Our research group tests remote driving and teleoperation, and needs a small tracked ground robot that a person drives from the picture of a camera in its nose. We build the robots in our own workshop and run them ourselves on laboratory floors, gravel paths and damp grass. They must stand dust, splashes and clumsy drivers, but not immersion. An operator carries one in a box and lifts it out with one hand. A damaged track must come off without opening the body, and charging must not need the body opened either.

We supply the radio parts from stock: a 19 mm square camera with an M12 lens and M2 threads in both sides, a 27 mm square video transmitter (2 W, holes on a 20 mm square), and a 2.4 GHz receiver. Our balance chargers serve 7.4 V lithium packs.

This is a middle-priced tool. Cost matters, but a robot that fails during a trial costs us more than a somewhat dearer part.

| Need | Target or limit |
|---|---|
| Number built | 20 a year |
| Size, to fit the box | at most 300 x 260 x 140 mm |
| Mass | at most 1.5 kg |
| Speed on a level floor | at least 0.2 m/s |
| Slope, packed earth | 25 degrees |
| Step | 15 mm |
| Clearance under the body | at least 10 mm |
| Running time | 1 h |
| Supply | 7.4 V nominal |
| Knock on any wheel, or pull on the handle | 100 N |
| Control and video range in the open | 80 m |
| Radio lost | stops within 1 s |

The designer's answer:

## What the slope and the knocks ask

I size the drive at the mass limit, 1.5 kg or 14.7 N, with rolling drag taken as 15% of the load.

- **Slope:** 14.7 x (sin 25° + 0.15 cos 25°) = 8.2 N, or 4.1 N a track.
- **Turning on the spot:** with a grip of 0.6 and 142 mm of track on the floor, the scrub is 0.6 x 14.7 x 0.142 / 4 = 0.31 N m. Over tracks 159 mm apart that is 2 N each, so the slope governs.
- **Knock:** 100 N on one wheel is about seven times the robot's weight. This load, and not driving, sizes the axles.
- **Handle:** a 100 N pull midway between the bar's screws, 60 mm apart, bends it to 100 x 60 / 4 / 21.2 = 71 MPa. With its ends held rigid, the tapped holes see 100 x 60 / 8 / 6.2 = 121 MPa. 6061-T6 yields at about 240 MPa.

## Layout: width comes from the motors

| Choice | Taken | Set aside, and why |
|---|---|---|
| Motors | back to back on one line at the rear | Overlapped fore and aft: a narrower hull, but the two sprockets no longer line up. The box has room for the wide one. |
| Track | pinned links | One-piece rubber belt: quiet, but a tear scraps the whole belt and its length is fixed. |
| Ground wheels | a rocking bogie each side | Wheels fixed to the hull: a stone under one lifts the whole side. |
| Sprocket support | its own two bearings | On the motor shaft: see below. |
| Hull | plastic | Folded aluminium: it would screen the aerials, which then have to stand outside. |

Two 52 mm gearmotors with 6 mm between them make the tub 110 mm wide. The 40 mm tracks have their middles 79.5 mm from the centre, and the fenders bring the width to 230 mm. The end wheels stand 142 mm apart with their axles 26 mm up, so a 15 mm step meets the track below axle height. Rear drive keeps the lower run taut going ahead and leaves the slack on top, where a roller carries it.

The battery lies ahead of the bogie pivots to offset part of the motors' weight.

## Drive: a motor that only turns

Eleven teeth at 13 mm pitch give a pitch radius of 23.1 mm. The slope needs 4.1 N x 0.0231 m = 0.095 N m. The gearmotor gives 0.2 N m rated and 0.63 N m stalled, and runs at 120 rpm without load. One turn moves 143 mm of track, or 0.29 m/s. On the level, drag takes about 0.025 N m and leaves some 0.27 m/s.

A sprocket on the 4 mm motor shaft would load it 22 mm beyond the boss: 100 x 22 / 6.3 = 350 MPa, with the gearbox bushes taking the reaction. So a stainless hub runs in two 688 bearings, 9 mm apart, in an aluminium housing that reaches into the sprocket. The outer bearing's centre is 3 mm from the track's middle. A central knock puts 133 N and 33 N on the bearings. At the outer edge of the links' running face, the outer bearing takes 100 x 21.4 / 9 = 238 N, against a static rating of more than 500 N, and the hub's 6 mm clip groove sees 100 x 9.9 / 21.2 = 47 MPa.

The sprocket sits on a milled 6 mm square. At stall, each half-face takes 630 / (4 x 1.33) = 118 N over 2 x 9.6 mm, which peaks near 12 MPa in the nylon.

## Idler and bogie: clamps that don't rest on plastic

A screw that squeezes nylon loses its tension as the nylon creeps. Each side therefore has a 3 mm aluminium axle plate, and the M4 axles clamp inner rings, sleeves and plate to square nuts through metal only. At 2 N m the clamp is 2 / (0.2 x 0.004) = 2,500 N.

The idler's screw sits in a slot with 7 mm of travel, more than a link's worth of track, so tension is set from outside. Friction holds 0.15 x 2,500 = 375 N against the 100 N knock. With the idler at the front end of the slot, the standoff's 14 mm foot starts to lift at about 2.5 N m. The knock gives 2.2 N m at the track's middle, but 3.1 N m at the edge of the running face, so there the foot can lift for a moment. Before release the standoff needs a wider foot, and the plate screws above and below it, now 0.45 mm clear, must move apart. 

The bogie swings 15° each way between lugs on the tub, which moves each road axle 5.3 mm up or down. At the end of the swing a road wheel passes the return roller by 1.2 mm, and this limits both diameters. A knock on the outer edge of the outer disc bends the 5.95 mm pivot pin to 100 x 23.8 / 20.7 = 115 MPa at its collar, and its 4 mm clip groove to at most 100 x 9.4 / 6.3 = 149 MPa, which stainless bar carries.

## Tracks

Each side has 33 links. A horn on each link is driven by the sprocket and runs between the wheel discs, so one feature drives and guides. Pins are pressed into one link and turn in the next. One master pin a side slides out once an E-clip is off.

## Camera, heat and water

The camera is fixed in a hood, since the driver can turn the whole robot. The lens stands 2.5 mm ahead of the hood, but the nose plate and fender tips reach a wall first.

The video transmitter lies on a black aluminium tray above the motors. Air enters through baffled slots in the undercut tail and leaves at a step in the cover. The tub has eight drains. The hood's back wall closes the hull behind the camera, and silicone seals its lead.

## Pieces and processes

At 20 robots a year, powder-sintered nylon needs no tools and allows ribs, bosses and pockets in one piece. Its seats stray by about 0.25 mm, so bearing seats are bored afterwards. The links are the exception: 1,320 a year, all alike, repay a simple mould.

| Pieces | Material | Process |
|---|---|---|
| Tub, upper hull, cover, hood, tail plate, fenders, handle feet, antenna holder | PA12 | sintered |
| Sprockets, idlers, rollers, road wheels, bogies | PA12 | sintered; seats bored, reamed or milled |
| Nose plate | PETG | printed flat |
| Track links | acetal | injection moulded |
| Track and master pins | stainless 304 | cut wire; knurled or grooved |
| Drive hubs, bogie pins | stainless 303 | turned; hub's square milled |
| Bearing housings | aluminium 6061 | turned and milled |
| Motor plates, axle plates, radio tray | aluminium 6061 | laser-cut; motor plates' seats turned |
| Standoffs, spacers, collars | aluminium 7075 | turned |
| Handle bar | aluminium 6061 | sawn, cross-tapped, painted |
| Control board | FR4 | two-layer, assembled |

Bought parts are the gearmotors, twenty bearings, battery, switch, charge port, aerials, connectors and fasteners. The camera, video transmitter and receiver come from your stock.

## Power and wiring

Two 18650 cells give 7.4 V and 2.6 Ah, or 19 Wh. Both motors at rated load take 8.4 W, and radio, camera and board about 3.5 W. With 80% of the charge used, that is 19 x 0.8 / 12 = 1.3 h.

The pack feeds the board through a 5 A fuse and the main switch. Each motor has its own resettable fuse. Switch and charge port lie in a 6 mm deep bay over the right fender, so charging needs no tools. Every lead has a plug, and the camera's lead has slack so that the cover can be lifted clear.

## Building and servicing

1. Bore the seats, set the inserts and press in the bearings.
2. Lay in the square nuts and screw on the axle plates.
3. Slide each complete drive in from outside, then add sprocket, bogie, idler and roller.
4. Wind on the tracks, close them with the master pins and set the slack.
5. Fit board, radio tray and battery, then the upper hull and the cover.

A track comes off by slackening the idler and sliding out the master pin. The cover's six screws give access to the electronics.

## Check against the brief

| Target | Verdict |
|---|---|
| 20 a year | met; only the links need a mould |
| Size | met: 272 x 230 x 118.5 mm, over screw heads and fenders, in 300 x 260 x 140 mm |
| Mass | met by estimate, 1.2 to 1.35 kg of 1.5 kg; weigh the first one |
| Level speed | met by calculation: about 0.27 m/s, where 0.2 m/s is asked |
| 25° slope | torque met, 0.095 of 0.2 N m; grip to be tested |
| 15 mm step | to be tested |
| Clearance | met: 11 mm under the tub, at least 10 mm asked |
| 1 h running | met by calculation: 1.3 h; to be tested |
| 7.4 V supply, charged closed | met by the two-cell pack and the outside port; the lead from your balance charger to its M8 socket is still to be drawn |
| 100 N knock or pull | not met yet: the idler's clamp can lift under a knock at the track's edge, 3.1 against 2.5 N m, until its standoff is changed; the nylon parts are untried and to be tested; the drive hubs, pivot pins and handle bar hold by calculation |
| 80 m range | to be tested |
| Stop on lost radio | missed at 25° as drawn, where the shorted motors creep at up to 33 mm/s: the motors can hold against it, with 0.072 of 0.2 N m, but the board lacks the dividers to sense it and the firmware is still to be written; then to be tested, on the level and at 25° |
| Dust and splashes | to be tested; the hull drains but is not sealed, and its air slots have no filter |
| Track off with the body closed | met |
| One-hand lift | to be tested: the well is 46 mm wide and takes two fingers, and the robot hangs nose down |
| Cost | not costed; parts and workshop hours are to be priced before the first batch |

Other trade-offs, of which I accept all but the last:

- Hard acetal links last, but will slip on smooth ramps.
- The idler has no spring, so tension needs checking as pins wear.
- One set screw on the shaft's flat carries the stall torque. That it holds 0.63 N m isn't shown, and needs a test with repeated stalls.
- With the main switch off or the pack empty, the robot can roll down a slope. This one I don't accept, and it stays open: it needs a brake that holds without power, or your agreement to park only on the level, which I have still to ask for.
## Creeping downhill after the radio is lost

The only brake is shorting the motors, and that alone lets the robot creep on a slope. At 25° each motor bears up to 14.7 x sin 25° x 0.0231 / 2 = 0.072 N m, and shorted it gives way at up to 120 x 0.072 / 0.63 = 14 rpm, or 33 mm/s. It then generates 6 x 14 / 120 = 0.7 V.

The control board can't sense this yet. It needs a divider that halves the voltage of each motor wire for an analogue input of the controller, and the model has none. The 0.35 V that would arrive is some 70 steps of a 10-bit input. The firmware must open the short for moments to read it, and raise the motor's torque until the robot stands. The motors are shorted 0.5 s after the radio is lost, which leaves 0.5 s for this. Holding takes 0.072 of the 0.2 N m rated, and 0.7 x 0.072 / 0.2 = 0.25 A, where each motor's fuse holds 0.75 A. The firmware is still to be written, and the hold to be tested at 25°.

design.py (build123d, millimetres) builds the pieces and their assembly, and ends with product, the parts list, where each made piece names the folder of its shop programs. Its other words: bodies: what moves as one, the first standing still; joins: how the copies of a body hold; joints: a tree, each at 0 in the pose drawn; stops: copies that meet at the end of a range; loops: pins that close a linkage; rolls: how it runs on the floor; cables: drawn only; order: each copy with the way it comes from, and how far; show: about six seconds of the product at work; along: threaded on before the wire is fixed; yearly: how many are made in a year; spec: the ratings, loads, sizes and flows of such a product; drives: what moves each axis. Part 1 of 3:

FILE: design.py
"""Tracked FPV ground robot: +x is its left, -y ahead, and the bogie pivots stand over the origin."""

import math
from functools import cache

from build123d import *


SIDES = {"left": 1, "right": -1}
BASE = (Align.CENTER, Align.CENTER, Align.MIN)
HANGING = (Align.CENTER, Align.CENTER, Align.MAX)
FAR = 400  # a cut that goes through everything
GAP = 0.3  # round sintered faces that locate something; they stray by 0.25
LEAD = 0.4  # lead-in chamfers
DRILL_POINT = 0.6  # of a drill's radius
M2_CLEAR, M3_CLEAR, M4_CLEAR = 2.4, 3.4, 4.3
M2_SINK = 4.6  # for ISO 10642 heads
M2_NUT = (4, 1.6, 2.2)  # a lock nut: across its flats, its hexagon's height and its whole height
INSERT_M2, INSERT_M3 = (2, 4), (3, 5)  # thread and length of the heat-set inserts
INSERT_ROOM, BOSS_OVER = 1.5, 2.5  # a hole and its boss run on so far past the insert
BOSS_M2, BOSS_M3 = 7, 8

# Track
PITCH, LINKS, TEETH = 13, 33, 11
TRACK_X, TRACK_W = 79.5, 40
KNUCKLE_R, GROUSER = 1.8, 3  # from the line of the pins
WEB_IN, WEB_OUT = 1, 1.4
HINGE_W, MIDDLE_W, OUTER_W, HINGE_PLAY = 30, 14, 5.6, 0.3
TAB_L, TAB_DIMPLE, RIB_T, RIB_YS = 6.4, 0.5, 1, (3.2, 5.6)
LINK_DRAFT = 1  # each way from the line of the pins
LINK_HOLE_D, LINK_HOLE_X = 2.4, 12
HORN_W, HORN_H, HORN_ROOT, HORN_TIP, HORN_FLANK_R, HORN_DRAFT = 3.6, 5, 4.8, 1, 6, 8  # its tip swings into a loaded sprocket 0.3 clear
PIN_D, PIN_TIGHT, PIN_FREE, PIN_KNURL_L, PIN_LEAD = 1.5, 1.49, 1.7, 4, 0.3
MASTER_LINK, MASTER_D, MASTER_L, MASTER_GROOVE_AT, MASTER_GROOVE_W = 8, 1.4, 33, 15.1, 0.5  # this link's pin slides out, to open the track
FREE_BORE_Y = PITCH - (PIN_FREE - PIN_D) / 2  # so that a pulled track has the sprocket's pitch
FOLD = 90  # each way, in a loose track
ARCH_R = 220
SAG = 5.6  # of the bottom run, when the bogie's swing takes that slack up
PITCH_R = PITCH / 2 / math.sin(math.pi / TEETH)

# End wheels
AXLE_Y, AXLE_Z = 71, GROUSER + PITCH_R
WHEEL_R = 20.3  # the tread lies on the links' inner face
WHEEL_W, TREAD_FROM, TREAD_TO, RIM_R = 30, 4.5, 11.5, 19.5
DISH_Z, DISH_R, DISH_KNEE, DISH_MOUTH_R = 5.5, 16, (18, 7.5), 18.5
CONE_R, TIP_R, TIP_Z = 12.5, 5.5, 12
GROOVE_W, GROOVE_R = 4.6, 16.6
TOOTH_GAP_W, TOOTH_FLANK, TOOTH_R = 2.4, 25, 1.5  # the gap that takes a horn: its floor, its flanks' lean and the teeth's rounding
MUD_HOLE_D, MUD_HOLE_R = 3.2, 15.4  # each gap empties into the inboard dish
SLOT_TRAVEL, SLOT_Y = 7, -AXLE_Y - 1.5  # the idler is set from 2 astern to 5 ahead, over a link's worth of track

# Bogies and return rollers
ROAD_D, ROAD_W, ROAD_Y, ROAD_X = 26, 4, 20.5, 7
BOGIE_Z = GROUSER + KNUCKLE_R + ROAD_D / 2
BOGIE_W, CHEEK_T, BRIDGE_W = 29, 4.5, 9
SWING = 15  # each way
CHEEK_TOP, CHEEK_LOW, BRIDGE_TOP = 9, -6.5, 6
CHEEK = [(21, CHEEK_LOW), (28, -1.5), (27.5, 4.5), (23, CHEEK_TOP), (10.5, CHEEK_TOP), (BRIDGE_W / 2, BRIDGE_TOP)]
FACING_D, FACING_DEEP, HEAD_SEAT_D, HEAD_SEAT_DEEP = 12, 0.8, 6.6, 2.2
ROAD_AXLE_BORE, FORK_PLAY, FORK_BOSS_ROOT = 3.1, 0.4, 8  # a fork is so much wider than its bearing
SHOULDER_SCREW, SHOULDER_HEAD, SHOULDER_STUD = (2.99, 25), (5, 2), 4  # a road axle: 3 x 25, with an M2 end
NUT_TRAP = 3.95  # across its flats: a road axle's lock nut is pressed in
PIVOT_HOLE_D = 4  # in the outer cheek
PIVOT_BORE, PIVOT_BORE_L, PIVOT_D, PIVOT_L, PIVOT_AF, PIVOT_STUD, PIVOT_THREAD = 6.03, 26, 5.95, 31, 13, 6.6, 5.2
MASTER_CLIP, BOGIE_CLIP, HUB_CLIP, CLIP_GROOVE_W = (1.2, 3.2, 0.3), (4, 9, 0.7), (6, 12, 0.7), 0.75  # DIN 6799: groove, outside and thickness
ROLLER_D, ROLLER_Z, ROLLER_DISC_X, ROLLER_BARREL_D, ROLLER_MOUTH_D = 27, 42.5, 7.5, 17, 12  # a road wheel passes it by 1.2 at the end of the swing

# Bearings (bore, outside, width, outside of the inner ring) and their spacers
B688, B684, B623 = (8, 16, 5, 10.6), (4, 9, 4, 5.6), (3, 10, 4, 5.2)
FLANGE_623 = (11.5, 1)  # diameter and width, of an F623
SHIELD_688 = (14, 0.3)  # the shields lie so wide and so deep in its faces
SEAT_PRESS, SEAT_SHOULDER_D = 0.05, 7.4
SHOULDER_SHORT = 0.2  # of the spacer, so that the axle screw doesn't preload the balls
BEARING_ZS = (-11.5, 1.5)  # inner faces of an idler's or roller's bearings, from the track's middle
SLEEVE_BORE, SLEEVE_D, SLEEVE_NOSE = 4.1, 5.5, 1.2
STANDOFF_D, STANDOFF_FOOT, STANDOFF_NECK, COLLAR_D, COLLAR_L, ROLLER_COLLAR_L = 14, 2, 7, 8.4, 6.5, 1.5

# Tub
WALL = 2.5
TUB_HALF, SEAM_Z, TUB_BEVEL = 55, 53.5, 3
BOW_FOOT, BOW_RAKE = (-88.5, 17), 20
BELLY_Z, FLOOR_T, BELLY_FROM, STERN_Y, STERN_BEVEL = 11, 2.2, -76, 92, 6
KEEL_TOP_W, KEEL_ROOT_W, KEEL_H, TOW_HOLE_D, TOW_HOLE = 6, 9, 5.5, 2, (-95.5, 32.5)
SHELF_Y, SHELF_HALF, GUSSET_T = -109.5, 48, 3
GUSSET = [(SHELF_Y, 51), (-108, 46), (-105, 44.5), (-98, 45.5), (-100, 51)]
PILLAR_X, PILLAR_YS, PILLAR_D, WELL_D, WELL_ROOF = 43, (-52, 99), 10, 6.4, 3.5
AXLE_PLATE_T, AXLE_BOLT_Y, IDLER_BOLT_Z = 3, 14, 10.3  # the axles are clamped to an aluminium plate on each side
AXLE_PLATE_HALF, AXLE_PLATE_EDGE, AXLE_PLATE_BEAM, AXLE_PLATE_CLIP = 7, 3.7, 9, 3  # round an axle; round a screw; between idler and bogie; its corners
SQUARE_NUT, NUT_POCKET = (7, 3.2), 4.2  # DIN 557 M4, shut in behind that plate
DRAIN_D, DRAIN_X, DRAIN_YS = 2.5, 42, (-70, 50, 80)
PADS = [(0, 38), (SLOT_Y, 20)]  # middle and length of the thick walls behind the axles
STOP_FROM, STOP_L, STOP_H, STOP_ROOT_H = 14, 6, 5, 10

# Upper hull
HULL_HALF, PANEL_HALF, INSIDE_HALF, PANEL_INSET = 49, 51, 48, 1.5
NOSE_Y, NOSE_LOW, NOSE_R, CREASE_R = -113.5, 59, 3.5, 2
CREST, KNEE_Y, GLACIS, ROOF_FALL, REAR_FALL = (-9, 114), 82, 15, 1.5, 15.5
TAIL_Y, TAIL_Z, TAIL_RAKE, TAIL_HALF, TAIL_PROUD, TAIL_CLIP = 143, 84, 41, 53, 1, 2.5
HATCH_HALF, HATCH_FROM, HATCH_TO, LIP_T, LIP_H = 33, -106, 103, 2, 3
LUG_T, LUG_LOW, LUG_TOE, LUG_HEEL = 3, 50, -122, -112
GRIP_HALF, GRIP_FROM, GRIP_FLOOR, GRIP_R = 23, 108, 81, 4  # finger well under the handle, open astern
HANDLE_ROOF_T, HANDLE_ROOF_FROM = 6.5, 118  # the roof is thicker under the handle
TAIL_SCREW_X, TAIL_SCREW_Z, TAIL_SCREW_AT = 43.5, 88.5, 32
BAY, BAY_AT, BAY_DEEP, BAY_SLOPE, BAY_T, BAY_R = (50, 19), (51, 91), 6, 30, 1.8, 2  # sunk in the right side, over the fender
SWITCH_AT, CHARGE_AT, CHARGE_HOLE = 12, -14, 10.3  # the main switch and the charge socket lie in it, ahead and astern of its middle
VENT_AT, VENT_XS, VENT_W, VENT_L = 30, (3, 9, 15, 21), 2.5, 18
BAFFLE_GAP, BAFFLE_T = 3, 1.2

# Cover and nose plate
FLANGE_HALF, FLANGE_T, RAISED_HALF, RAISED_H = 40, 2, 35.5, 4.5
COVER_END, STEP_Y, STEP_RUN = 120, 86.5, 2
EAR_YS, EAR_HALF, EAR_ROOT, EAR_TIP, EAR_SCREW_X = (-59.5, 37, 115.5), 46.5, 27, 13, 40.5
SILL_Y = -109.5  # the cover's sill ends here under the hood, in a blunt edge
OUTLET_XS, OUTLET_W, OUTLET_H = (-20, 0, 20), 16, 1.6
PLATE_TOP, PLATE_LOW, PLATE_SCREW_Z, PLATE_EAR, PLATE_BEVEL = 84, 63.5, 71.5, 4.5, 1.2

# Hood and camera
MOUTH_Y, HOOD_W, HOOD_TOP, HOOD_LOW, HOOD_R, HOOD_WALL = -112, 26.5, 113, 88.5, 3.5, 2
SKIRT_FROM, HOOD_END, SKIRT_HALF, SKIRT_EDGE, SKIRT_TOP_HALF, SKIRT_H, SKIRT_BEVEL = -111, -34, 20.5, 1, 10.5, 9.5, 0.8
TUBE_END, HOOD_SCREW_X, HOOD_SCREW_Y = -81, 9, -70
LEAD_HOLE, LEAD_DROP = (11, 6.5, 1), 5.5  # the camera's lead and its JST XH plug pass the hood's back wall so far under the lens
CAMERA_Y, CAMERA_Z, CAMERA_W, LENS_D, LENS_L, LENS_NECK, LENS_Y, RECESS_D = -93, 100.5, 19, 12, 4, 9, -114.5, 4.5
CAMERA_FRONT, CAMERA_BACK = 6, 8  # from its side screws

# Fenders and handle
FENDER = [(-125, 57), (-71, 74), (56, 74), (126, 63)]
FENDER_HALF, FENDER_T, FENDER_CLIP = 115, 2, (16, 15)
BRACKET_T, BRACKET_H, BRACKET_FROM, BRACKET_TO = 2.5, 11, -100, 105
FENDER_SCREW_YS, FENDER_SCREW_DROP = (-85, -30, 30, 85), 7
HANDLE_Y, BAR_D, BAR_H, FOOT_R, FOOT_TOE, FOOT_SWEEP_R = 128, 6, 5, 5.5, 8, 9
FOOT_FROM, FOOT_TO, FOOT_TAPER, FOOT_LEAN = 26.5, 42, 25, 13  # its outer face runs in toward the stern and the top
BAR_HALF, FOOT_SCREW_X, PEG_AT, PEG_D, PEG_L = 33, 30, (36, -3), 3, 2

# Drives
MOTOR_D, GEARBOX_L, CAN_D, MOTOR_L, MOTOR_BOSS_D, MOTOR_BOSS_L, MOTOR_SCREWS = 25, 21, 24.4, 52, 7, 2.5, 17
SHAFT_D, SHAFT_L, SHAFT_FLAT, SHAFT_FLAT_L, TERMINAL_AT = 4, 12, 3.5, 8, 6
MOTOR_RPM, MOTOR_RATED, MOTOR_PEAK = 120, 0.2, 0.63  # without load; at 0.7 A; stalled at 2 A
MOUNT_T, MOUNT_R, MOUNT_BOLT_R, MOUNT_LOBE_R, MOUNT_ANGLES = 3, 14.5, 16.5, 3.7, (90, 210, 330)
BOSS_BORE, PILOT_D, PILOT_DEEP, SPIGOT_D, SPIGOT_L = 7.02, 26, 1, 25.97, 0.8  # the plate centres the motor by its boss, and the housing by its spigot
HUB_X, HUB_D, HUB_COLLAR_L, HUB_SHOULDER_D, HUB_BEARING_Z, HUB_L, HUB_TIP = 59, 12, 5.3, 10.4, 6, 31.7, 1.2
HUB_BORE, HUB_BORE_L, HUB_PILOT_D, HUB_PILOT_L = 4.02, 9, 3.9, 9.6
HUB_JOURNAL, HUB_THREAD_L, HUB_TAP_ROOM, M3_CORE, SET_SCREW_Z = 7.99, 7, 1.5, 2.5, 3
HUB_SQUARE, HUB_SQUARE_FROM, SPROCKET_SQUARE, SQUARE_R = 5.98, 22, 6, 1  # both are milled
SPROCKET_FLOAT = 0.1  # the end washer is clamped to the hub, so far clear of the sprocket
DRIVE_SPAN, END_WASHER = 9, (3.2, 9, 0.8)  # from one 688 to the other; ISO 7093 M3
HOUSING_FLANGE, HOUSING_ROOT_R, HOUSING_R, HOUSING_NECK_Z, HOUSING_ROOM_R, HOUSING_ROOM_Z, KEY_HOLE_D = 2, 13, 10, 5.5, 11.6, 1.2, 3.5
HOUSING_PRESS, HOUSING_CLEAR = 0.01, 0.6  # on the 688s; to the sprocket, which turns round its nose

# Electrics
BATTERY, BATTERY_Y, BATTERY_Z = (37, 70, 18.5), -40, 17.5  # two 18650 cells side by side
STRAP_W, STRAP_T, CRADLE_RIB, CRADLE_H, CRADLE_PLAY = 16, 1.2, 2.5, 6, 0.8
BOARD, BOARD_Y, BOARD_Z, BOARD_HOLES, BOARD_R = (70, 50, 1.6), 24, 20, (62, 42), 3
TRAY, TRAY_Y, TRAY_Z, TRAY_HOLES, TRAY_R, POST_D = (80, 42, 2), 71, 46, (56, 34), 4, 7.2  # it sheds the video transmitter's 1.8 W at about 20 K over the hull's air
VTX, VTX_AT, VTX_HOLES, VTX_SHIELD, VTX_SPACER = (27, 27, 1.6), (-11, -5), 20, (14, 22, 3), (2.2, 4)
RECEIVER, RECEIVER_AT = (12, 20, 4), (16, -6)
ANTENNA_D, ANTENNA_L, HOLDER_W, HOLDER_T, MAST_D, MAST_H, MAST_SEAT, MAST_SLOT = 5, 42, 8, 2, 9, 14, 7, 2
TIE_R, TIE_W, TIE_T, TIE_HEAD = 3, 2.5, 1, (5, 4.7, 3.6)  # cable ties, drawn closed round a lug and its wires
TIE_LUG, CAMERA_TIE_AT = (2, 8), (0, -55, 94)
CHARGE_THREAD, CHARGE_MATE, CHARGE_CORE, CHARGE_DEEP, CHARGE_TAIL = 10, 8, 5.4, 7, 12  # M8 socket, A-coded, IEC 61076-2-104
CHARGE_FLANGE, CHARGE_NUT = (13, 3), (12, 2.5)  # across and thick
CHARGE_PITCH, CHARGE_PIN_D, CHARGE_SLEEVE_D, CHARGE_CUP = 2.5, 1, 1.4, 3  # its four contacts
ROCKER_SWITCH_L = 21  # rim length, in front of the panel
ROCKER_SWITCH_W = 15  # rim width
ROCKER_SWITCH_RIM = 2  # rim thickness
ROCKER_SWITCH_CUT_L = 19.2  # cut-out length
ROCKER_SWITCH_CUT_W = 13  # cut-out width
ROCKER_SWITCH_PANEL_MIN = 0.8  # thinnest panel
ROCKER_SWITCH_PANEL_MAX = 2.5  # thickest panel
ROCKER_SWITCH_DEPTH = 12.5  # body depth behind the panel's front, without the tabs
ROCKER_SWITCH_TILT = 10  # tilt of the rocker to either side
ROCKER_SWITCH_TAB_W = 4.8  # width of the push-on tabs
ROCKER_SWITCH_TAB_L = 7.5  # length of the tabs
ROCKER_SWITCH_TABS = [[0, 0], [7, 0]]  # tabs' places, x and y
# Keyed connectors: poles, pitch, the socket's length, width and height, the height with its plug in, and the board's holes
CONNECTORS = {
    "Battery": (2, 5, 10.2, 5.2, 9, 17, 1.8),  # XT30
    "Switch": (2, 3.96, 7.9, 8.5, 9.4, 15, 1.7),  # JST VH
    "Motor": (2, 2.5, 7.4, 5.8, 7, 10, 1),  # JST XH
    "Signal": (3, 2.5, 9.9, 5.8, 7, 10, 0.95),  # JST XH
    "Video": (4, 2.5, 12.4, 5.8, 7, 10, 0.95),  # JST XH
    "Balance": (2, 2, 5.9, 4.5, 6, 8, 0.75),  # JST PH
    "Charge": (4, 2, 9.9, 4.5, 6, 8, 0.75),  # JST PH
}
SOCKET_WALL, SOCKET_FLOOR, PLUG_GRIP = 0.7, 2, 0.02
# On the board: kind, x, y and turn of each socket
SOCKETS = {
    "J1": ("Battery", -19, -19, 0),
    "J2": ("Switch", 5, -18, 0),
    "J3": ("Motor", 11, 20, 0),
    "J4": ("Motor", -11, 20, 0),
    "J5": ("Signal", 30, 6, 90),
    "J6": ("Video", -30, 6, 90),
    "J7": ("Signal", 19, -19.5, 0),
    "J8": ("Balance", 19.5, -1.4, 0),
    "J9": ("Charge", -2.8, -1.2, 0),
}


def tan(degrees):
    return math.tan(math.radians(degrees))


def polar(radius, degrees):
    return radius * math.cos(math.radians(degrees)), radius * math.sin(math.radians(degrees))


def height(line, y):
    """Of a line of (y, z) points, which runs on past its ends."""
    (y0, z0), (y1, z1) = next((pair for pair in zip(line, line[1:]) if y <= pair[1][0]), line[-2:])
    return z0 + (z1 - z0) * (y - y0) / (y1 - y0)


def inset(corners, depths):
    """A clockwise outline with each edge moved inward by its own depth."""
    edges = []
    for a, b, depth in zip(corners, corners[1:] + corners[:1], depths):
        ny, nz = (b[1] - a[1]) / math.dist(a, b), (a[0] - b[0]) / math.dist(a, b)
        edges.append((ny, nz, ny * a[0] + nz * a[1] + depth))
    return [((c * e - b * f) / (a * e - b * d), (a * f - c * d) / (a * e - b * d)) for (a, b, c), (d, e, f) in zip(edges[-1:] + edges, edges)]


# Side outlines (y, z), clockwise
KNEE = (KNEE_Y, CREST[1] - (KNEE_Y - CREST[0]) * tan(ROOF_FALL))
ROOF = [(NOSE_Y, CREST[1] - (CREST[0] - NOSE_Y) * tan(GLACIS)), CREST, KNEE, (TAIL_Y, KNEE[1] - (TAIL_Y - KNEE_Y) * tan(REAR_FALL))]
HULL = [(SHELF_Y, SEAM_Z), (NOSE_Y, NOSE_LOW), *ROOF, (TAIL_Y, TAIL_Z), (TAIL_Y - (TAIL_Z - SEAM_Z) / tan(TAIL_RAKE), SEAM_Z)]
TAIL = inset(HULL, [0, 0, 0, 0, -TAIL_PROUD, -WALL, -WALL, 0])
BOW_TOP = (BOW_FOOT[0] - (SEAM_Z - BOW_FOOT[1]) * tan(BOW_RAKE), SEAM_Z)
TUB = [BOW_FOOT, BOW_TOP, TAIL[-1], (STERN_Y, SEAM_Z - (TAIL[-1][0] - STERN_Y) * tan(TAIL_RAKE)), (STERN_Y, BELLY_Z + STERN_BEVEL), (STERN_Y - STERN_BEVEL, BELLY_Z), (BELLY_FROM, BELLY_Z)]
FLOOR_Z = BELLY_Z + FLOOR_T
AXLE_FACE = TUB_HALF + AXLE_PLATE_T
AXLE_BOLTS = [(-AXLE_BOLT_Y, BOGIE_Z), (AXLE_BOLT_Y, BOGIE_Z), (0, (BOGIE_Z + ROLLER_Z) / 2), (SLOT_Y, AXLE_Z - IDLER_BOLT_Z), (SLOT_Y, AXLE_Z + IDLER_BOLT_Z)]
AXLE_HOLES = [(SLOT_Y, AXLE_Z, SLOT_TRAVEL), (0, ROLLER_Z, 0), (0, BOGIE_Z, 0)]  # y, z and travel
STANDOFF_L = TRACK_X + BEARING_ZS[0] - AXLE_FACE
SPACER_L = BEARING_ZS[1] - BEARING_ZS[0] - B684[2]
SEAT_SHOULDER = (BEARING_ZS[0] + B684[2], BEARING_ZS[1] - SHOULDER_SHORT)  # between an idler's or roller's two seats
PIVOT_COLLAR_L = TRACK_X - BOGIE_W / 2 - GAP - AXLE_FACE
PIVOT_GROOVE_Z = TRACK_X - AXLE_FACE
HOUSING_X, DRIVE_BEARING_X = TUB_HALF + MOUNT_T, HUB_X + HUB_BEARING_Z
HOUSING_SHOULDER = (DRIVE_BEARING_X + B688[2] - HOUSING_X, DRIVE_BEARING_X + DRIVE_SPAN - HOUSING_X)  # between its two seats
HOUSING_L = HOUSING_SHOULDER[1] + B688[2]
HUB_GROOVE_Z = HUB_BEARING_Z + DRIVE_SPAN + B688[2]
SPROCKET_HUB = (HUB_X + HUB_SQUARE_FROM - TRACK_X, HUB_X + HUB_L - SPROCKET_FLOAT - TRACK_X)  # the ends of its square, from the track's middle
MOUNT_BOLTS = [polar(MOUNT_BOLT_R, a) for a in MOUNT_ANGLES]
MOUNT_LEAN = math.degrees(math.acos((MOUNT_R - MOUNT_LOBE_R) / MOUNT_BOLT_R))  # from a lobe's middle to its flanks' tangent points


def across(side, x, y, z, way=1):
    """On a crosswise axis, with z outboard (inboard for way -1) and y up."""
    return Plane((side * x, y, z), x_dir=(0, side * way, 0), z_dir=(side * way, 0, 0)).location


def on_roof(y, x=0, lift=0):
    rise = height(ROOF, y + 0.5) - height(ROOF, y - 0.5)
    return Plane((x, y, height(ROOF, y)), x_dir=(1, 0, 0), z_dir=(0, -rise, 1)).offset(lift).location


def on_tail(down, x=0, lift=0):
    """On the hull's undercut tail, so far down from its corner."""
    dy, dz = polar(1, TAIL_RAKE)
    return Plane((x, TAIL_Y - down * dy, TAIL_Z - down * dz), x_dir=(1, 0, 0), z_dir=(0, dz, -dy)).offset(lift).location


def grid(x, y, z, spacing):
    return [Pos(x + i * spacing[0] / 2, y + j * spacing[1] / 2, z) for i in (1, -1) for j in (1, -1)]


def raised(places, lift):
    return [place * Pos(0, 0, lift) for place in places]


# Screwed joints: each place lies in the joint's face, with z toward the screw's head
OVER = Rot(180, 0, 0)
BOTH = list(SIDES.values())
SEAM_JOINTS = [Pos(s * PILLAR_X, y, SEAM_Z) * OVER for s in BOTH for y in PILLAR_YS]
FENDER_JOINTS = [across(s, PANEL_HALF, y, height(FENDER, y) - FENDER_SCREW_DROP) for s in BOTH for y in FENDER_SCREW_YS]
TAIL_JOINTS = [place for s in BOTH for place in (Pos(s * TAIL_SCREW_X, TAIL_Y, TAIL_SCREW_Z) * Rot(-90, 0, 0), on_tail(TAIL_SCREW_AT, s * TAIL_SCREW_X))]
EAR_JOINTS = [on_roof(y, s * EAR_SCREW_X) for s in BOTH for y in EAR_YS]
NOSE_JOINTS = [Pos(s * EAR_SCREW_X, NOSE_Y, PLATE_SCREW_Z) * Rot(90, 0, 0) for s in BOTH]
HOOD_JOINTS = [on_roof(HOOD_SCREW_Y, s * HOOD_SCREW_X, RAISED_H) * OVER for s in BOTH]
FOOT_JOINTS = [on_roof(HANDLE_Y, s * FOOT_SCREW_X) * OVER for s in BOTH]
DRIVE_JOINTS = [across(s, TUB_HALF, AXLE_Y + dy, AXLE_Z + dz) for s in BOTH for dy, dz in MOUNT_BOLTS]
AXLE_JOINTS = [across(s, TUB_HALF, y, z) for s in BOTH for y, z in AXLE_BOLTS]
BOARD_JOINTS = grid(0, BOARD_Y, BOARD_Z, BOARD_HOLES)
TRAY_JOINTS = grid(0, TRAY_Y, TRAY_Z, TRAY_HOLES)
VTX_SCREWS = grid(*VTX_AT, TRAY[2], (VTX_HOLES, VTX_HOLES))
CAMERA_TIE = Pos(CAMERA_TIE_AT)
BAY_PLACE = across(SIDES["right"], PANEL_HALF - BAY_DEEP, *BAY_AT)
MASTS = [Pos(x, 0) for x in (VTX_AT[0], RECEIVER_AT[0])]


def outline(corners, rounds=()):
    """A face within the corners; rounds gives (corner's number, radius) pairs."""
    with BuildSketch(mode=Mode.PRIVATE) as face:
        area = sum(a[0] * b[1] - a[1] * b[0] for a, b in zip(corners, corners[1:] + corners[:1]))
        Polygon(*(corners if area > 0 else corners[::-1]), align=None)
        for k, radius in rounds:
            fillet(face.vertices().sort_by_distance((*corners[k], 0))[0], radius)
    return face.sketch


def side_view(corners, x=0, rounds=()):
    return Plane.YZ.offset(x) * outline(corners, rounds)


def section(corners):
    """Of a round piece, as (radius, z) corners, to revolve about z."""
    return Plane.XZ * outline(corners)


def insert_holes(places, size):
    with Locations(*places):
        Cylinder((size[0] + 1) / 2, size[1] + INSERT_ROOM, align=HANGING, mode=Mode.SUBTRACT)


def tie_lug(place, high):
    """Wires lie along its edge, and a cable tie goes through its slot and round them"""
    with BuildPart(mode=Mode.PRIVATE) as lug:
        Box(*TIE_LUG, high, align=BASE)
        with Locations((0, 0, math.sqrt(TIE_R**2 - (TIE_LUG[0] / 2) ** 2))):
            Box(TIE_LUG[0], TIE_W + 1, TIE_T + 1, align=BASE, mode=Mode.SUBTRACT)
    return place * lug.part


# ---------------------------------------------------------------- hull


def make_tub():
    cradle_ys = [BATTERY_Y + e * (BATTERY[1] + STRAP_W) / 4 for e in (1, -1)]
    with BuildPart() as room:
        extrude(side_view(inset(TUB, [WALL, -1, WALL, WALL, WALL, FLOOR_T, WALL])), amount=TUB_HALF - WALL, both=True, dir=(1, 0, 0))
        rim = TUB_HALF - WALL - INSIDE_HALF
        shelf = [(TUB_HALF - WALL, 0), (TUB_HALF - WALL, SEAM_Z - WALL - rim), (INSIDE_HALF, SEAM_Z - WALL), (INSIDE_HALF, SEAM_Z + 1)]
        extrude(Plane.XZ * outline(shelf + [(-x, z) for x, z in shelf[::-1]]), amount=FAR / 2, both=True, mode=Mode.INTERSECT)
        with Locations(*SEAM_JOINTS):  # pillars round the screw wells
            Cylinder(PILLAR_D / 2, SEAM_Z, align=BASE, mode=Mode.SUBTRACT)
        with Locations(*[(s * (PILLAR_X + PILLAR_D / 2), y, SEAM_Z) for s in BOTH for y in PILLAR_YS]):
            Box(PILLAR_D, PILLAR_D, SEAM_Z, align=HANGING, mode=Mode.SUBTRACT)
        with Locations(*DRIVE_JOINTS, *AXLE_JOINTS):
            Cylinder(BOSS_M3 / 2, INSERT_M3[1] + BOSS_OVER, align=HANGING, mode=Mode.SUBTRACT)
        with Locations(*BOARD_JOINTS, *TRAY_JOINTS):
            Cylinder(POST_D / 2, TRAY_Z, align=HANGING, mode=Mode.SUBTRACT)
        for y, length in PADS:
            with Locations(*[across(s, INSIDE_HALF, y, 0) for s in BOTH]):
                Box(length, FAR, TUB_HALF, align=BASE, mode=Mode.SUBTRACT)
        with Locations((0, BATTERY_Y, BELLY_Z)):  # battery cradle
            Box(BATTERY[0] + 2 * (CRADLE_PLAY + CRADLE_RIB), BATTERY[1] + 2 * (CRADLE_PLAY + CRADLE_RIB), BATTERY_Z + CRADLE_H - BELLY_Z, align=BASE, mode=Mode.SUBTRACT)
        with Locations((0, BATTERY_Y, BATTERY_Z)):
            Box(BATTERY[0] + 2 * CRADLE_PLAY, BATTERY[1] + 2 * CRADLE_PLAY, 2 * CRADLE_H, align=BASE)
        with Locations(*[(0, y, FLOOR_Z) for y in cradle_ys]):
            Box(BATTERY[0] - 2 * CRADLE_RIB, (BATTERY[1] - STRAP_W) / 2 - 2 * CRADLE_RIB, CRADLE_H, align=BASE)
        with Locations((0, BATTERY_Y, FLOOR_Z)):  # the strap's tunnel and its two mouths
            Box(BATTERY[0] + 4 * CRADLE_RIB, STRAP_W + 1, STRAP_T + 2 * GAP, align=BASE)
            with GridLocations(BATTERY[0] + 2 * CRADLE_RIB, 0, 2, 1):
                Box(2 * CRADLE_RIB, STRAP_W + 1, 2 * CRADLE_H, align=BASE)

    with BuildPart() as tub:
        extrude(side_view(TUB), amount=TUB_HALF, both=True, dir=(1, 0, 0))
        flanks = tub.edges().filter_by(lambda e: abs(e.center().X) > TUB_HALF - 0.1)
        chamfer(flanks.filter_by(lambda e: e.center().Z > SEAM_Z - 0.1 or e.center().Y < BOW_FOOT[0]), TUB_BEVEL)
        with Locations((0, SHELF_Y, SEAM_Z)):
            Box(2 * SHELF_HALF, BOW_TOP[0] - SHELF_Y + WALL, WALL, align=(Align.CENTER, Align.MIN, Align.MAX))
        for s in BOTH:
            extrude(side_view(GUSSET, s * SHELF_HALF, [(1, 3), (2, 3)]), amount=GUSSET_T, dir=(-s, 0, 0))
        with BuildPart():  # keel rib
            bow = Plane((0, *BOW_FOOT), x_dir=(1, 0, 0), z_dir=(0, *polar(1, 90 + BOW_RAKE)))
            keel = [(KEEL_ROOT_W / 2, 1), (KEEL_ROOT_W / 2, 0), (KEEL_TOP_W / 2, -KEEL_H)]
            extrude(bow * outline(keel + [(-x, y) for x, y in keel[::-1]]), amount=math.dist(BOW_FOOT, BOW_TOP))
            split(bisect_by=Plane((0, *BOW_FOOT), z_dir=(0, *polar(1, 90 - BOW_RAKE - 15))))
            split(bisect_by=Plane.XY.offset(SEAM_Z - 1), keep=Keep.BOTTOM)
            with Locations(across(1, 0, *TOW_HOLE)):
                Cylinder(TOW_HOLE_D / 2, 2 * KEEL_ROOT_W, mode=Mode.SUBTRACT)
        add(room, mode=Mode.SUBTRACT)
        reach = TRACK_X - BOGIE_W / 2 + CHEEK_T - LEAD - TUB_HALF
        stop = [(CHEEK_TOP, 0), (CHEEK_TOP + STOP_ROOT_H, 0), (CHEEK_TOP + STOP_H, reach), (CHEEK_TOP, reach)]
        for s in BOTH:
            for e in BOTH:  # bogie stops
                extrude(across(s, TUB_HALF, 0, BOGIE_Z) * Rot(0, 0, e * SWING) * side_view(stop, e * (STOP_FROM + STOP_L / 2)), amount=STOP_L / 2, both=True)
            with Locations(across(s, TUB_HALF, AXLE_Y, AXLE_Z)):  # the motor goes in here
                CounterSinkHole(MOTOR_D / 2 + GAP / 2, MOTOR_D / 2 + LEAD, INSERT_M3[1] + 3, 90)
            for y, z, travel in AXLE_HOLES:
                with Locations(across(s, TUB_HALF, y, z)):  # blind pockets that keep the axles' nuts from turning
                    Box(SQUARE_NUT[0] + travel + 2 * GAP, SQUARE_NUT[0] + 2 * GAP, NUT_POCKET, align=HANGING, mode=Mode.SUBTRACT)
        with Locations(*[(s * DRAIN_X, y, FLOOR_Z) for s in BOTH for y in DRAIN_YS], *[(0, y, FLOOR_Z) for y in cradle_ys]):  # drains
            Cylinder(DRAIN_D / 2, FLOOR_T, align=HANGING, mode=Mode.SUBTRACT)
        with Locations(*raised(SEAM_JOINTS, SEAM_Z)):
            CounterBoreHole(M3_CLEAR / 2, WELL_D / 2, SEAM_Z - WELL_ROOF, SEAM_Z)
        insert_holes(DRIVE_JOINTS + AXLE_JOINTS + BOARD_JOINTS + TRAY_JOINTS, INSERT_M3)
    return tub.part


def hull_view(lift=0, x=0):
    """The upper hull from the side, with nose and roof moved out by lift."""
    return side_view(inset(HULL, [0, -lift, -lift, -lift, -lift, 0, 0, 0]), x, [(2, NOSE_R + lift), (3, CREASE_R + lift)])


def finger_well(wall=0):
    with BuildPart(mode=Mode.PRIVATE) as well:
        with Locations((0, GRIP_FROM - wall, GRIP_FLOOR - wall)):
            Box(2 * (GRIP_HALF + wall), FAR, FAR, align=(Align.CENTER, Align.MIN, Align.MIN))
        fillet(well.edges().filter_by(lambda e: e.center().Y < FAR and e.center().Z < FAR), GRIP_R + wall)
    return well.part


def bay(wall=0):
    """Deep enough that nothing knocks the switch; its sides slope, so that water runs out"""
    with BuildPart(mode=Mode.PRIVATE) as hollow:
        for lift in (-wall, BAY_DEEP):
            grow = wall + (lift + wall) * tan(BAY_SLOPE)
            with BuildSketch(Plane(BAY_PLACE).offset(lift)):
                RectangleRounded(BAY[0] + 2 * grow, BAY[1] + 2 * grow, BAY_R + grow)
        loft(ruled=True)
    return hollow.part


def make_upper_hull():
    with BuildPart() as room:
        extrude(side_view(inset(HULL, [WALL] * 5 + [-1] * 3)), amount=INSIDE_HALF, both=True, dir=(1, 0, 0))
        with Locations(*SEAM_JOINTS, *FENDER_JOINTS, *TAIL_JOINTS):
            Cylinder(BOSS_M3 / 2, INSERT_M3[1] + BOSS_OVER, align=HANGING, mode=Mode.SUBTRACT)
        for place in SEAM_JOINTS + TAIL_JOINTS:  # webs from these bosses to the sides
            with Locations(place * Pos(math.copysign(BOSS_M3 / 2, place.position.X), 0)):
                Box(BOSS_M3, BOSS_M3, INSERT_M3[1] + BOSS_OVER, align=HANGING, mode=Mode.SUBTRACT)
        with Locations(*EAR_JOINTS, *NOSE_JOINTS):
            Cylinder(BOSS_M2 / 2, INSERT_M2[1] + BOSS_OVER, align=HANGING, mode=Mode.SUBTRACT)
        with Locations(on_roof(HANDLE_ROOF_FROM)):
            Box(FAR, FAR, HANDLE_ROOF_T, align=(Align.CENTER, Align.MIN, Align.MAX), mode=Mode.SUBTRACT)
        add([finger_well(LIP_T), bay(BAY_T)], mode=Mode.SUBTRACT)

    with BuildPart() as hull:
        extrude(hull_view(), amount=HULL_HALF, both=True, dir=(1, 0, 0))
        for s in BOTH:  # bevelled side walls
            steps = ((HULL_HALF, PANEL_INSET), (PANEL_HALF, PANEL_INSET + PANEL_HALF - HULL_HALF))
            loft([side_view(inset(HULL, [d] * 5 + [0] * 3), s * x) for x, d in steps], ruled=True)
        add(room, mode=Mode.SUBTRACT)
        with BuildPart():  # beside the fenders' tips
            tip, root = FENDER[0][0] + 0.5, SHELF_Y + 2 * WALL
            lug = [(tip, height(FENDER, tip)), (root, height(FENDER, root)), (root, SEAM_Z), (SHELF_Y - 1, SEAM_Z), (LUG_HEEL, LUG_LOW), (LUG_TOE, LUG_LOW), (tip, FENDER[0][1] - LUG_T)]
            extrude(side_view(lug, PANEL_HALF, [(4, 2), (5, 2)]), amount=LUG_T, dir=(-1, 0, 0))
            slope = math.degrees(math.atan(height(FENDER, tip + 1) - height(FENDER, tip)))
            split(bisect_by=Plane(Pos(PANEL_HALF - LEAD, *FENDER[0]) * Rot(slope, 0, 0) * Rot(0, -45, 0)), keep=Keep.BOTTOM)
            mirror(about=Plane.YZ)
        lip_from, lip_to = PILLAR_YS[0] + PILLAR_D / 2 + GAP, PILLAR_YS[1] - PILLAR_D / 2 - GAP
        for s in BOTH:  # lips that locate it in the tub
            x = INSIDE_HALF - GAP
            lip = [(x - LIP_T, SEAM_Z + LIP_H), (x - LIP_T, SEAM_Z - LIP_H), (x - 1, SEAM_Z - LIP_H), (x, SEAM_Z - LIP_H + 1), (x, SEAM_Z), (x + 1, SEAM_Z), (x + 1, SEAM_Z + 2 * LIP_H)]
            extrude(Plane.XZ.offset(-lip_from) * outline([(s * x, z) for x, z in lip]), amount=lip_to - lip_from, dir=(0, 1, 0))
        with BuildSketch(Plane.XY.offset(PLATE_TOP - WALL)):  # hatch
            with Locations((0, (HATCH_FROM + HATCH_TO) / 2)):
                RectangleRounded(2 * HATCH_HALF, HATCH_TO - HATCH_FROM, 3)
        extrude(amount=FAR, mode=Mode.SUBTRACT)
        add([finger_well(), bay()], mode=Mode.SUBTRACT)
        with BuildSketch(Plane(BAY_PLACE)):
            with Locations((SWITCH_AT, 0)):
                Rectangle(ROCKER_SWITCH_CUT_L, ROCKER_SWITCH_CUT_W)
            with Locations((CHARGE_AT, 0)):
                Circle(CHARGE_HOLE / 2)
        extrude(amount=-BAY_T, mode=Mode.SUBTRACT)
        with Locations(*FOOT_JOINTS):
            Hole(M3_CLEAR / 2, HANDLE_ROOF_T + 1)
        with Locations(*[on_roof(HANDLE_Y) * Pos(s * PEG_AT[0], PEG_AT[1]) for s in BOTH]):
            Hole((PEG_D + GAP) / 2, PEG_L + 1)
        insert_holes(SEAM_JOINTS + FENDER_JOINTS + TAIL_JOINTS, INSERT_M3)
        insert_holes(EAR_JOINTS + NOSE_JOINTS, INSERT_M2)
    return hull.part


def hood_mouth(y, grow=0):
    """The hood's neck, seen from ahead."""
    with BuildSketch(Plane.XZ.offset(-y), mode=Mode.PRIVATE) as mouth:
        with Locations((0, (HOOD_TOP + HOOD_LOW) / 2)):
            RectangleRounded(HOOD_W + 2 * grow, HOOD_TOP - HOOD_LOW + 2 * grow, HOOD_R + grow)
    return mouth.sketch


def raised_view(lift, step):
    """The cover's raised middle from the side: level from the crest to its step."""
    line = inset(HULL, [0, -lift, -lift, -lift, -lift, 0, 0, 0])
    top = CREST[1] + lift
    brow = (line[2][0] + (top - line[2][1]) / tan(GLACIS), top)
    return side_view([*line[:3], brow, (step, top), (step + STEP_RUN, height(line[2:6], step + STEP_RUN)), *line[5:]], 0, [(2, NOSE_R + lift), (3, CREASE_R + lift)])


def make_cover():
    with BuildPart() as cover:
        extrude(hull_view(FLANGE_T), amount=FLANGE_HALF, both=True, dir=(1, 0, 0))
        extrude(raised_view(RAISED_H, STEP_Y), amount=RAISED_HALF, both=True, dir=(1, 0, 0))
        ear = [(FLANGE_HALF - 1, EAR_ROOT / 2), (FLANGE_HALF, EAR_ROOT / 2), (EAR_HALF, EAR_TIP / 2)]
        for y in EAR_YS:
            for s in BOTH:
                extrude(Plane(on_roof(y)) * outline([(s * u, v) for u, v in ear] + [(s * u, -v) for u, v in ear[::-1]]), amount=FLANGE_T)
        extrude(hull_view(), amount=PANEL_HALF, both=True, dir=(1, 0, 0), mode=Mode.SUBTRACT)
        split(bisect_by=Plane.XY.offset(PLATE_TOP))
        split(bisect_by=Plane(on_roof(COVER_END) * Rot(90, 0, 0)))
        hollow = HATCH_HALF - GAP - LIP_T
        with BuildPart():  # lips that locate it in the hatch
            ends = (HATCH_FROM + 4, HATCH_TO - 4)
            line = [(y, height(ROOF, y)) for y in (ends[0], CREST[0], KNEE_Y, ends[1])]
            extrude(side_view([(y, z + 1) for y, z in line] + [(y, z - LIP_H) for y, z in line[::-1]], hollow), amount=LIP_T, dir=(1, 0, 0))
            mirror(about=Plane.YZ)
        with BuildPart(mode=Mode.SUBTRACT):  # hollow under the raised middle
            extrude(raised_view(FLANGE_T, STEP_Y - LIP_T), amount=hollow, both=True, dir=(1, 0, 0))
            split(bisect_by=Plane.XZ.offset(-HATCH_FROM), keep=Keep.BOTTOM)
            split(bisect_by=Plane.XZ.offset(-HATCH_TO))
        with BuildPart(mode=Mode.SUBTRACT):  # and over the finger well
            extrude(hull_view(RAISED_H - FLANGE_T), amount=GRIP_HALF, both=True, dir=(1, 0, 0))
            split(bisect_by=Plane.XZ.offset(-GRIP_FROM), keep=Keep.BOTTOM)
        extrude(hood_mouth(TUBE_END + GAP, GAP), amount=FAR, mode=Mode.SUBTRACT)
        with Locations((0, SILL_Y, 0)):
            Box(HOOD_W + 2 * GAP, TUBE_END - SILL_Y, FAR, align=(Align.CENTER, Align.MIN, Align.MIN), mode=Mode.SUBTRACT)
        with Locations(*[(x, STEP_Y, CREST[1] + FLANGE_T - OUTLET_H / 2 - GAP) for x in OUTLET_XS]):
            Box(OUTLET_W, 4 * LIP_T, OUTLET_H, mode=Mode.SUBTRACT)
        with Locations(*raised(EAR_JOINTS, FLANGE_T)):
            CounterSinkHole(M2_CLEAR / 2, M2_SINK / 2, FLANGE_T + 1, 90)
        with Locations(*HOOD_JOINTS):
            Hole(M2_CLEAR / 2, RAISED_H)
        add(tie_lug(CAMERA_TIE, height(ROOF, CAMERA_TIE_AT[1] + TIE_LUG[1] / 2) + FLANGE_T + GAP - CAMERA_TIE_AT[2]))
    return cover.part


def make_hood():
    with BuildPart() as hood:
        deck = Plane(on_roof(CAMERA_Y, lift=RAISED_H))
        skirt = [(SKIRT_HALF, 0), (SKIRT_HALF, SKIRT_EDGE), (SKIRT_TOP_HALF, SKIRT_H)]
        extrude(Plane(deck.location * Rot(90, 0, 0)) * outline(skirt + [(-x, h) for x, h in skirt[::-1]]), amount=FAR / 4, both=True)
        split(bisect_by=Plane.XZ.offset(-SKIRT_FROM), keep=Keep.BOTTOM)
        split(bisect_by=Plane.XZ.offset(-HOOD_END))
        split(bisect_by=Plane.XY.offset(HOOD_TOP), keep=Keep.BOTTOM)
        flat_top = hood.faces().sort_by(Axis.Z)[-1]
        chamfer(flat_top.edges().filter_by(lambda e: e.length > SKIRT_HALF and abs(e.center().X) > 1), SKIRT_BEVEL)
        extrude(hood_mouth(HOOD_END), amount=HOOD_END - MOUTH_Y)
        split(bisect_by=deck)
        extrude(hood_mouth(TUBE_END), amount=TUBE_END - MOUTH_Y)  # this length is sunk in the cover
        extrude(hood_mouth(TUBE_END - HOOD_WALL, -HOOD_WALL), amount=FAR, mode=Mode.SUBTRACT)
        with BuildSketch(Plane.XZ.offset(-TUBE_END)):  # the back wall shuts the hull; silicone seals the lead in it
            with Locations((0, CAMERA_Z - LEAD_DROP)):
                RectangleRounded(*LEAD_HOLE)
        extrude(amount=HOOD_WALL, mode=Mode.SUBTRACT)
        with Locations(*[across(s, CAMERA_W / 2, CAMERA_Y, CAMERA_Z) for s in BOTH]):  # pads that clamp the camera
            Cone(2.5, 4, HOOD_W / 2 - HOOD_WALL - CAMERA_W / 2 + GAP, align=BASE)
        with Locations(*[across(s, SKIRT_HALF, CAMERA_Y, CAMERA_Z) for s in BOTH]):
            CounterBoreHole(M2_CLEAR / 2, RECESS_D / 2, SKIRT_HALF - HOOD_W / 2, SKIRT_HALF)
        insert_holes(HOOD_JOINTS, INSERT_M2)
    return hood.part


def make_nose_plate():
    face = Plane.XZ.offset(-NOSE_Y)
    half = [(RAISED_HALF, PLATE_TOP), (EAR_HALF - 1, PLATE_SCREW_Z + PLATE_EAR / 2), (EAR_HALF - 1, PLATE_SCREW_Z - PLATE_EAR / 2), (FLANGE_HALF - 0.5, PLATE_LOW)]
    with BuildPart() as plate:
        extrude(face * outline(half + [(-x, z) for x, z in half[::-1]]), amount=RAISED_H)
        chamfer(plate.faces().sort_by(Axis.Y)[0].edges().filter_by(lambda e: abs(e.center().X) > 1), PLATE_BEVEL)
        with BuildSketch(face):  # the cover's flange runs on behind the clipped corners
            with Locations((0, (PLATE_TOP + PLATE_SCREW_Z) / 2)):
                Rectangle(2 * FLANGE_HALF, PLATE_TOP - PLATE_SCREW_Z)
        extrude(amount=FLANGE_T)
        with Locations(*raised(NOSE_JOINTS, RAISED_H)):
            CounterSinkHole(M2_CLEAR / 2, M2_SINK / 2, RAISED_H, 90)
    return plate.part


def make_tail_plate():
    top = inset(HULL, [0, 0, 0, 0, -TAIL_PROUD, 0, 0, 0])[5]
    with BuildPart() as plate:
        extrude(side_view([top, *TAIL[5:], HULL[7], HULL[6]], 0, [(2, CREASE_R)]), amount=TAIL_HALF, both=True, dir=(1, 0, 0))
        chamfer(plate.edges().filter_by(lambda e: abs(e.center().X) > TAIL_HALF - GAP).group_by(Axis.Z)[-1], TAIL_CLIP)
        relief = [(KNEE_Y, 0), *[(y, height(FENDER, y) + GAP) for y in (KNEE_Y, TAIL_Y)], (TAIL_Y, 0)]
        for s in BOTH:  # narrower between the fenders
            extrude(side_view(relief, s * (PANEL_HALF - GAP)), amount=TAIL_HALF, dir=(s, 0, 0), mode=Mode.SUBTRACT)
        add(finger_well(), mode=Mode.SUBTRACT)
        baffle = (2 * VENT_XS[-1] + VENT_W + 2 * BAFFLE_T, VENT_L + 2 * BAFFLE_T)
        with Locations(on_tail(VENT_AT)):  # a baffle, open only at its top: what splashes in runs out again
            Box(*baffle, BAFFLE_GAP + BAFFLE_T, align=HANGING)
        with Locations(on_tail(VENT_AT - BAFFLE_T)):
            Box(baffle[0] - 2 * BAFFLE_T, baffle[1], BAFFLE_GAP, align=HANGING, mode=Mode.SUBTRACT)
        with BuildSketch(Plane(on_tail(VENT_AT))):  # air inlets
            with Locations(*[(s * x, 0) for s in BOTH for x in VENT_XS]):
                SlotOverall(VENT_L, VENT_W, rotation=90)
        extrude(amount=WALL, mode=Mode.SUBTRACT)
        with Locations(*TAIL_JOINTS):
            Hole(M3_CLEAR / 2, WALL + 1)
    return plate.part


def make_left_fender():
    def under(line, depth):
        return [(y, z - depth) for y, z in line[::-1]]

    (front, _), (rear, _) = FENDER[0], FENDER[-1]
    with BuildPart() as fender:
        deck = FENDER + under(FENDER, FENDER_T)
        extrude(side_view(deck, PANEL_HALF, [(1, CREASE_R + FENDER_T), (6, CREASE_R)]), amount=FENDER_HALF - PANEL_HALF, dir=(1, 0, 0))
        with BuildSketch():
            for y, way in ((front, 1), (rear, -1)):
                add(outline([(FENDER_HALF - FENDER_CLIP[0], y), (FENDER_HALF, y), (FENDER_HALF, y + way * FENDER_CLIP[1])]))
        extrude(amount=FAR, mode=Mode.SUBTRACT)
        line = [(y, height(FENDER, y)) for y in (BRACKET_FROM, FENDER[1][0], FENDER[2][0], BRACKET_TO)]
        extrude(side_view(under(line, FENDER_T / 2)[::-1] + under(line, BRACKET_H), PANEL_HALF), amount=BRACKET_T, dir=(1, 0, 0))
        with Locations(*FENDER_JOINTS[: len(FENDER_SCREW_YS)]):
            Hole(M3_CLEAR / 2, BRACKET_T + 1)
    return fender.part


def make_right_fender():
    with BuildPart() as fender:
        add(mirror(make_left_fender(), about=Plane.YZ, mode=Mode.PRIVATE))
    return fender.part

def make_left_handle_foot():
    with BuildPart() as foot:
        with BuildSketch(Plane.YZ.offset(FOOT_FROM)):
            with BuildLine():
                arch = CenterArc((0, BAR_H), FOOT_R, 0, 170)
                sweep_down = RadiusArc(arch @ 1, (-FOOT_TOE, 1), FOOT_SWEEP_R)
                Polyline(sweep_down @ 1, (-FOOT_TOE, 0), (FOOT_R, 0), arch @ 0)
            make_face()
        extrude(amount=FOOT_TO - FOOT_FROM, dir=(1, 0, 0))
        split(bisect_by=Plane((FOOT_TO, -FOOT_TOE, 0), z_dir=(1, tan(FOOT_TAPER), tan(FOOT_LEAN))), keep=Keep.BOTTOM)
        with Locations(across(1, FOOT_FROM, 0, BAR_H, -1)):
            CounterSinkHole((BAR_D + GAP) / 2, BAR_D / 2 + LEAD, BAR_HALF + GAP - FOOT_FROM, 90)
        with Locations(PEG_AT):
            Cylinder(PEG_D / 2, PEG_L, align=HANGING)
        chamfer(foot.edges().sort_by(Axis.Z)[0], LEAD)
        with Locations((FOOT_SCREW_X, 0)):  # the screw goes on into the bar
            Cylinder(M3_CLEAR / 2, BAR_H, align=BASE, mode=Mode.SUBTRACT)
    return foot.part


def make_right_handle_foot():
    with BuildPart() as foot:
        add(mirror(make_left_handle_foot(), about=Plane.YZ, mode=Mode.PRIVATE))
    return foot.part


def make_handle_bar():
    with BuildPart() as bar:
        Cylinder(BAR_D / 2, 2 * BAR_HALF)
        with Locations(*[across(1, 0, 0, s * FOOT_SCREW_X) for s in BOTH]):
            Hole(1.5)  # M3
    return bar.part


# ---------------------------------------------------------------- running gear


def make_track_link():
    """Its own pin lies on x; the next link's lies a pitch along y; z points into the loop."""
    clear, middle, lane = KNUCKLE_R + 2 * HINGE_PLAY, PITCH / 2, HINGE_W / 2 - OUTER_W
    eye = MIDDLE_W / 2 + HINGE_PLAY

    def block(x0, x1, y0, y1, z0, z1, mode=Mode.ADD):
        with Locations((x0, y0, z0)):
            Box(x1 - x0, y1 - y0, z1 - z0, align=Align.MIN, mode=mode)

    with BuildPart() as blank:
        block(0, HINGE_W / 2, clear, PITCH - clear, -WEB_OUT, WEB_IN)
        block(0, lane, clear, PITCH - clear, 0, KNUCKLE_R)  # the wheels run on this face
        block(eye, lane, 0, clear, -WEB_OUT, KNUCKLE_R)
        block(lane, HINGE_W / 2, 0, clear, -WEB_OUT, WEB_IN)
        block(0, MIDDLE_W / 2, PITCH - clear, PITCH, -WEB_OUT, KNUCKLE_R)
        with Locations(across(1, eye, 0, 0)):
            Cylinder(KNUCKLE_R, HINGE_W / 2 - eye, align=BASE)
        with Locations(across(1, 0, PITCH, 0)):
            Cylinder(KNUCKLE_R, MIDDLE_W / 2, align=BASE)
        tab_from, tab_to, rim = middle - TAB_L / 2, middle + TAB_L / 2, 1.5 * RIB_T
        block(HINGE_W / 2, TRACK_W / 2, tab_from, tab_to, -GROUSER, WEB_IN)
        block(HINGE_W / 2, TRACK_W / 2, tab_from + rim, tab_to - rim, -GROUSER, -WEB_OUT, Mode.SUBTRACT)
        block(HINGE_W / 2, TRACK_W / 2 - RIB_T, tab_from + rim, tab_to - rim, WEB_IN - TAB_DIMPLE, WEB_IN, Mode.SUBTRACT)
        block(0, HINGE_W / 2, tab_to - rim, tab_to, -GROUSER, 0)  # grouser
        for y in RIB_YS:
            block(0, MIDDLE_W / 2, y, y + RIB_T, -GROUSER, 0)
        mirror(about=Plane.YZ)

    with BuildPart() as link:
        for parting in (Plane.XY, Plane.XY.reverse()):
            with BuildPart() as half:
                add(blank)
                split(bisect_by=parting)
                draft(half.faces().filter_by(GeomType.PLANE).filter_by(lambda f: abs(f.normal_at().Z) < 0.01), parting, LINK_DRAFT)
        with Locations(*[Pos(s * LINK_HOLE_X, middle - LEAD) * way for s in BOTH for way in (Rot(), OVER)]):
            Cone(LINK_HOLE_D / 2, LINK_HOLE_D / 2 + GROUSER * tan(LINK_DRAFT), GROUSER, align=BASE, mode=Mode.SUBTRACT)
        with BuildPart():  # the horn drives and guides the track
            with BuildSketch(Plane.YZ):
                with BuildLine():
                    rising = RadiusArc((middle - HORN_ROOT / 2, KNUCKLE_R), (middle - HORN_TIP / 2, HORN_H), HORN_FLANK_R)
                    falling = RadiusArc((middle + HORN_TIP / 2, HORN_H), (middle + HORN_ROOT / 2, KNUCKLE_R), HORN_FLANK_R)
                    Line(rising @ 1, falling @ 0)
                    Line(falling @ 1, rising @ 0)
                make_face()
            extrude(amount=HORN_W / 2, both=True)
            for s in BOTH:
                split(bisect_by=Plane((s * HORN_W / 2, 0, KNUCKLE_R), z_dir=(s, 0, tan(HORN_DRAFT))), keep=Keep.BOTTOM)
        for y, d, mouth in ((0, PIN_TIGHT, HINGE_W / 2), (FREE_BORE_Y, PIN_FREE, MIDDLE_W / 2)):
            with Locations(*[across(s, mouth, y, 0) for s in BOTH]):
                CounterSinkHole(d / 2, d / 2 + PIN_LEAD, mouth, 90)
    return link.part


def make_track_pin():
    """Its upper end goes in last, and is knurled to bite in the outboard knuckle."""
    with BuildPart() as pin:
        Cylinder(PIN_D / 2, HINGE_W)
        chamfer(pin.edges().filter_by(GeomType.CIRCLE), PIN_LEAD)
    return pin.part


def make_master_pin():
    """It slides in by hand, and an E-clip at each end keeps it."""
    with BuildPart() as pin:
        Cylinder(MASTER_D / 2, MASTER_L)
        chamfer(pin.edges().filter_by(GeomType.CIRCLE), PIN_LEAD)
        with Locations(*[(0, 0, s * (MASTER_GROOVE_AT + MASTER_GROOVE_W / 2)) for s in BOTH]):
            add(make_ring(MASTER_CLIP[0], MASTER_CLIP[1], MASTER_GROOVE_W, Align.CENTER), mode=Mode.SUBTRACT)
    return pin.part


def wheel_half(side, hub):
    """One dished half of an end wheel, from the groove's floor round to the axis."""
    half = [(GROOVE_R, GROOVE_W / 2), (RIM_R, GROOVE_W / 2), (WHEEL_R, TREAD_FROM), (WHEEL_R, TREAD_TO), (RIM_R, WHEEL_W / 2), (DISH_MOUTH_R, WHEEL_W / 2), DISH_KNEE, (DISH_R, DISH_Z), *hub]
    return [(r, side * z) for r, z in half]


CONE = [(CONE_R, DISH_Z), (TIP_R, TIP_Z), (0, TIP_Z)]


def bearing_seats(end):
    """The bore of an idler or roller: two 684 seats with a shoulder between, and a wider way in from outboard."""
    seat, free, (low, high), mouth = (B684[1] - SEAT_PRESS) / 2, (B684[1] + GAP) / 2, SEAT_SHOULDER, BEARING_ZS[1] + B684[2]
    return section([(0, -TIP_Z), (seat + LEAD, -TIP_Z), (seat, -TIP_Z + LEAD), (seat, low), (SEAT_SHOULDER_D / 2, low), (SEAT_SHOULDER_D / 2, high), (seat, high), (seat, mouth), (free, mouth + LEAD), (free, end), (0, end)])


def make_idler():
    with BuildPart() as idler:
        revolve(section(wheel_half(1, CONE) + wheel_half(-1, CONE)[::-1]), Axis.Z)
        revolve(bearing_seats(TIP_Z), Axis.Z, mode=Mode.SUBTRACT)
    return idler.part


def make_sprocket():
    """It turns round the bearing housing's nose, and sits on the hub's square."""
    gap = [(GROOVE_R, TOOTH_GAP_W / 2), (PITCH_R, TOOTH_GAP_W / 2 + (PITCH_R - GROOVE_R) * tan(TOOTH_FLANK))]
    with BuildPart() as sprocket:
        revolve(section(wheel_half(1, CONE) + wheel_half(-1, [(0, DISH_Z)])[::-1]), Axis.Z)
        with BuildSketch() as teeth:
            Circle(WHEEL_R)
            with PolarLocations(0, TEETH, start_angle=-90):
                add(outline(gap + [(r, -w) for r, w in gap[::-1]]), mode=Mode.SUBTRACT)
            fillet([v for v in teeth.vertices() if abs(math.hypot(v.X, v.Y) - WHEEL_R) < 0.01 and abs(v.Y) > 0.01], TOOTH_R)
        extrude(amount=GROOVE_W / 2, both=True)
        with Locations((0, 0, GROOVE_W / 2)), PolarLocations(MUD_HOLE_R, TEETH, start_angle=-90):
            Cylinder(MUD_HOLE_D / 2, WHEEL_W, align=HANGING, mode=Mode.SUBTRACT)
        with Locations((0, 0, SPROCKET_HUB[0])):
            Cylinder(HOUSING_R + HOUSING_CLEAR, WHEEL_W, align=HANGING, mode=Mode.SUBTRACT)
        with BuildSketch():
            RectangleRounded(SPROCKET_SQUARE, SPROCKET_SQUARE, SQUARE_R)
        extrude(amount=TIP_Z, mode=Mode.SUBTRACT)
        with Locations((0, 0, SPROCKET_HUB[1])):
            Cylinder(END_WASHER[1] / 2 + GAP, TIP_Z, align=BASE, mode=Mode.SUBTRACT)
    return sprocket.part


def make_return_roller():
    inner, outer, barrel, rim = ROLLER_DISC_X - ROAD_W / 2, ROLLER_DISC_X + ROAD_W / 2, ROLLER_BARREL_D / 2, ROLLER_D / 2
    spool = [(0, -TIP_Z), (barrel, -TIP_Z), (barrel, -outer), (rim, -outer), (rim, -inner), (barrel, -inner), (barrel, inner), (rim, inner), (rim, outer), (0, outer)]
    with BuildPart() as roller:
        revolve(section(spool), Axis.Z)
        revolve(bearing_seats(outer), Axis.Z, mode=Mode.SUBTRACT)
        with Locations((0, 0, outer)):
            Hole(ROLLER_MOUTH_D / 2, ROAD_W - LEAD)
    return roller.part
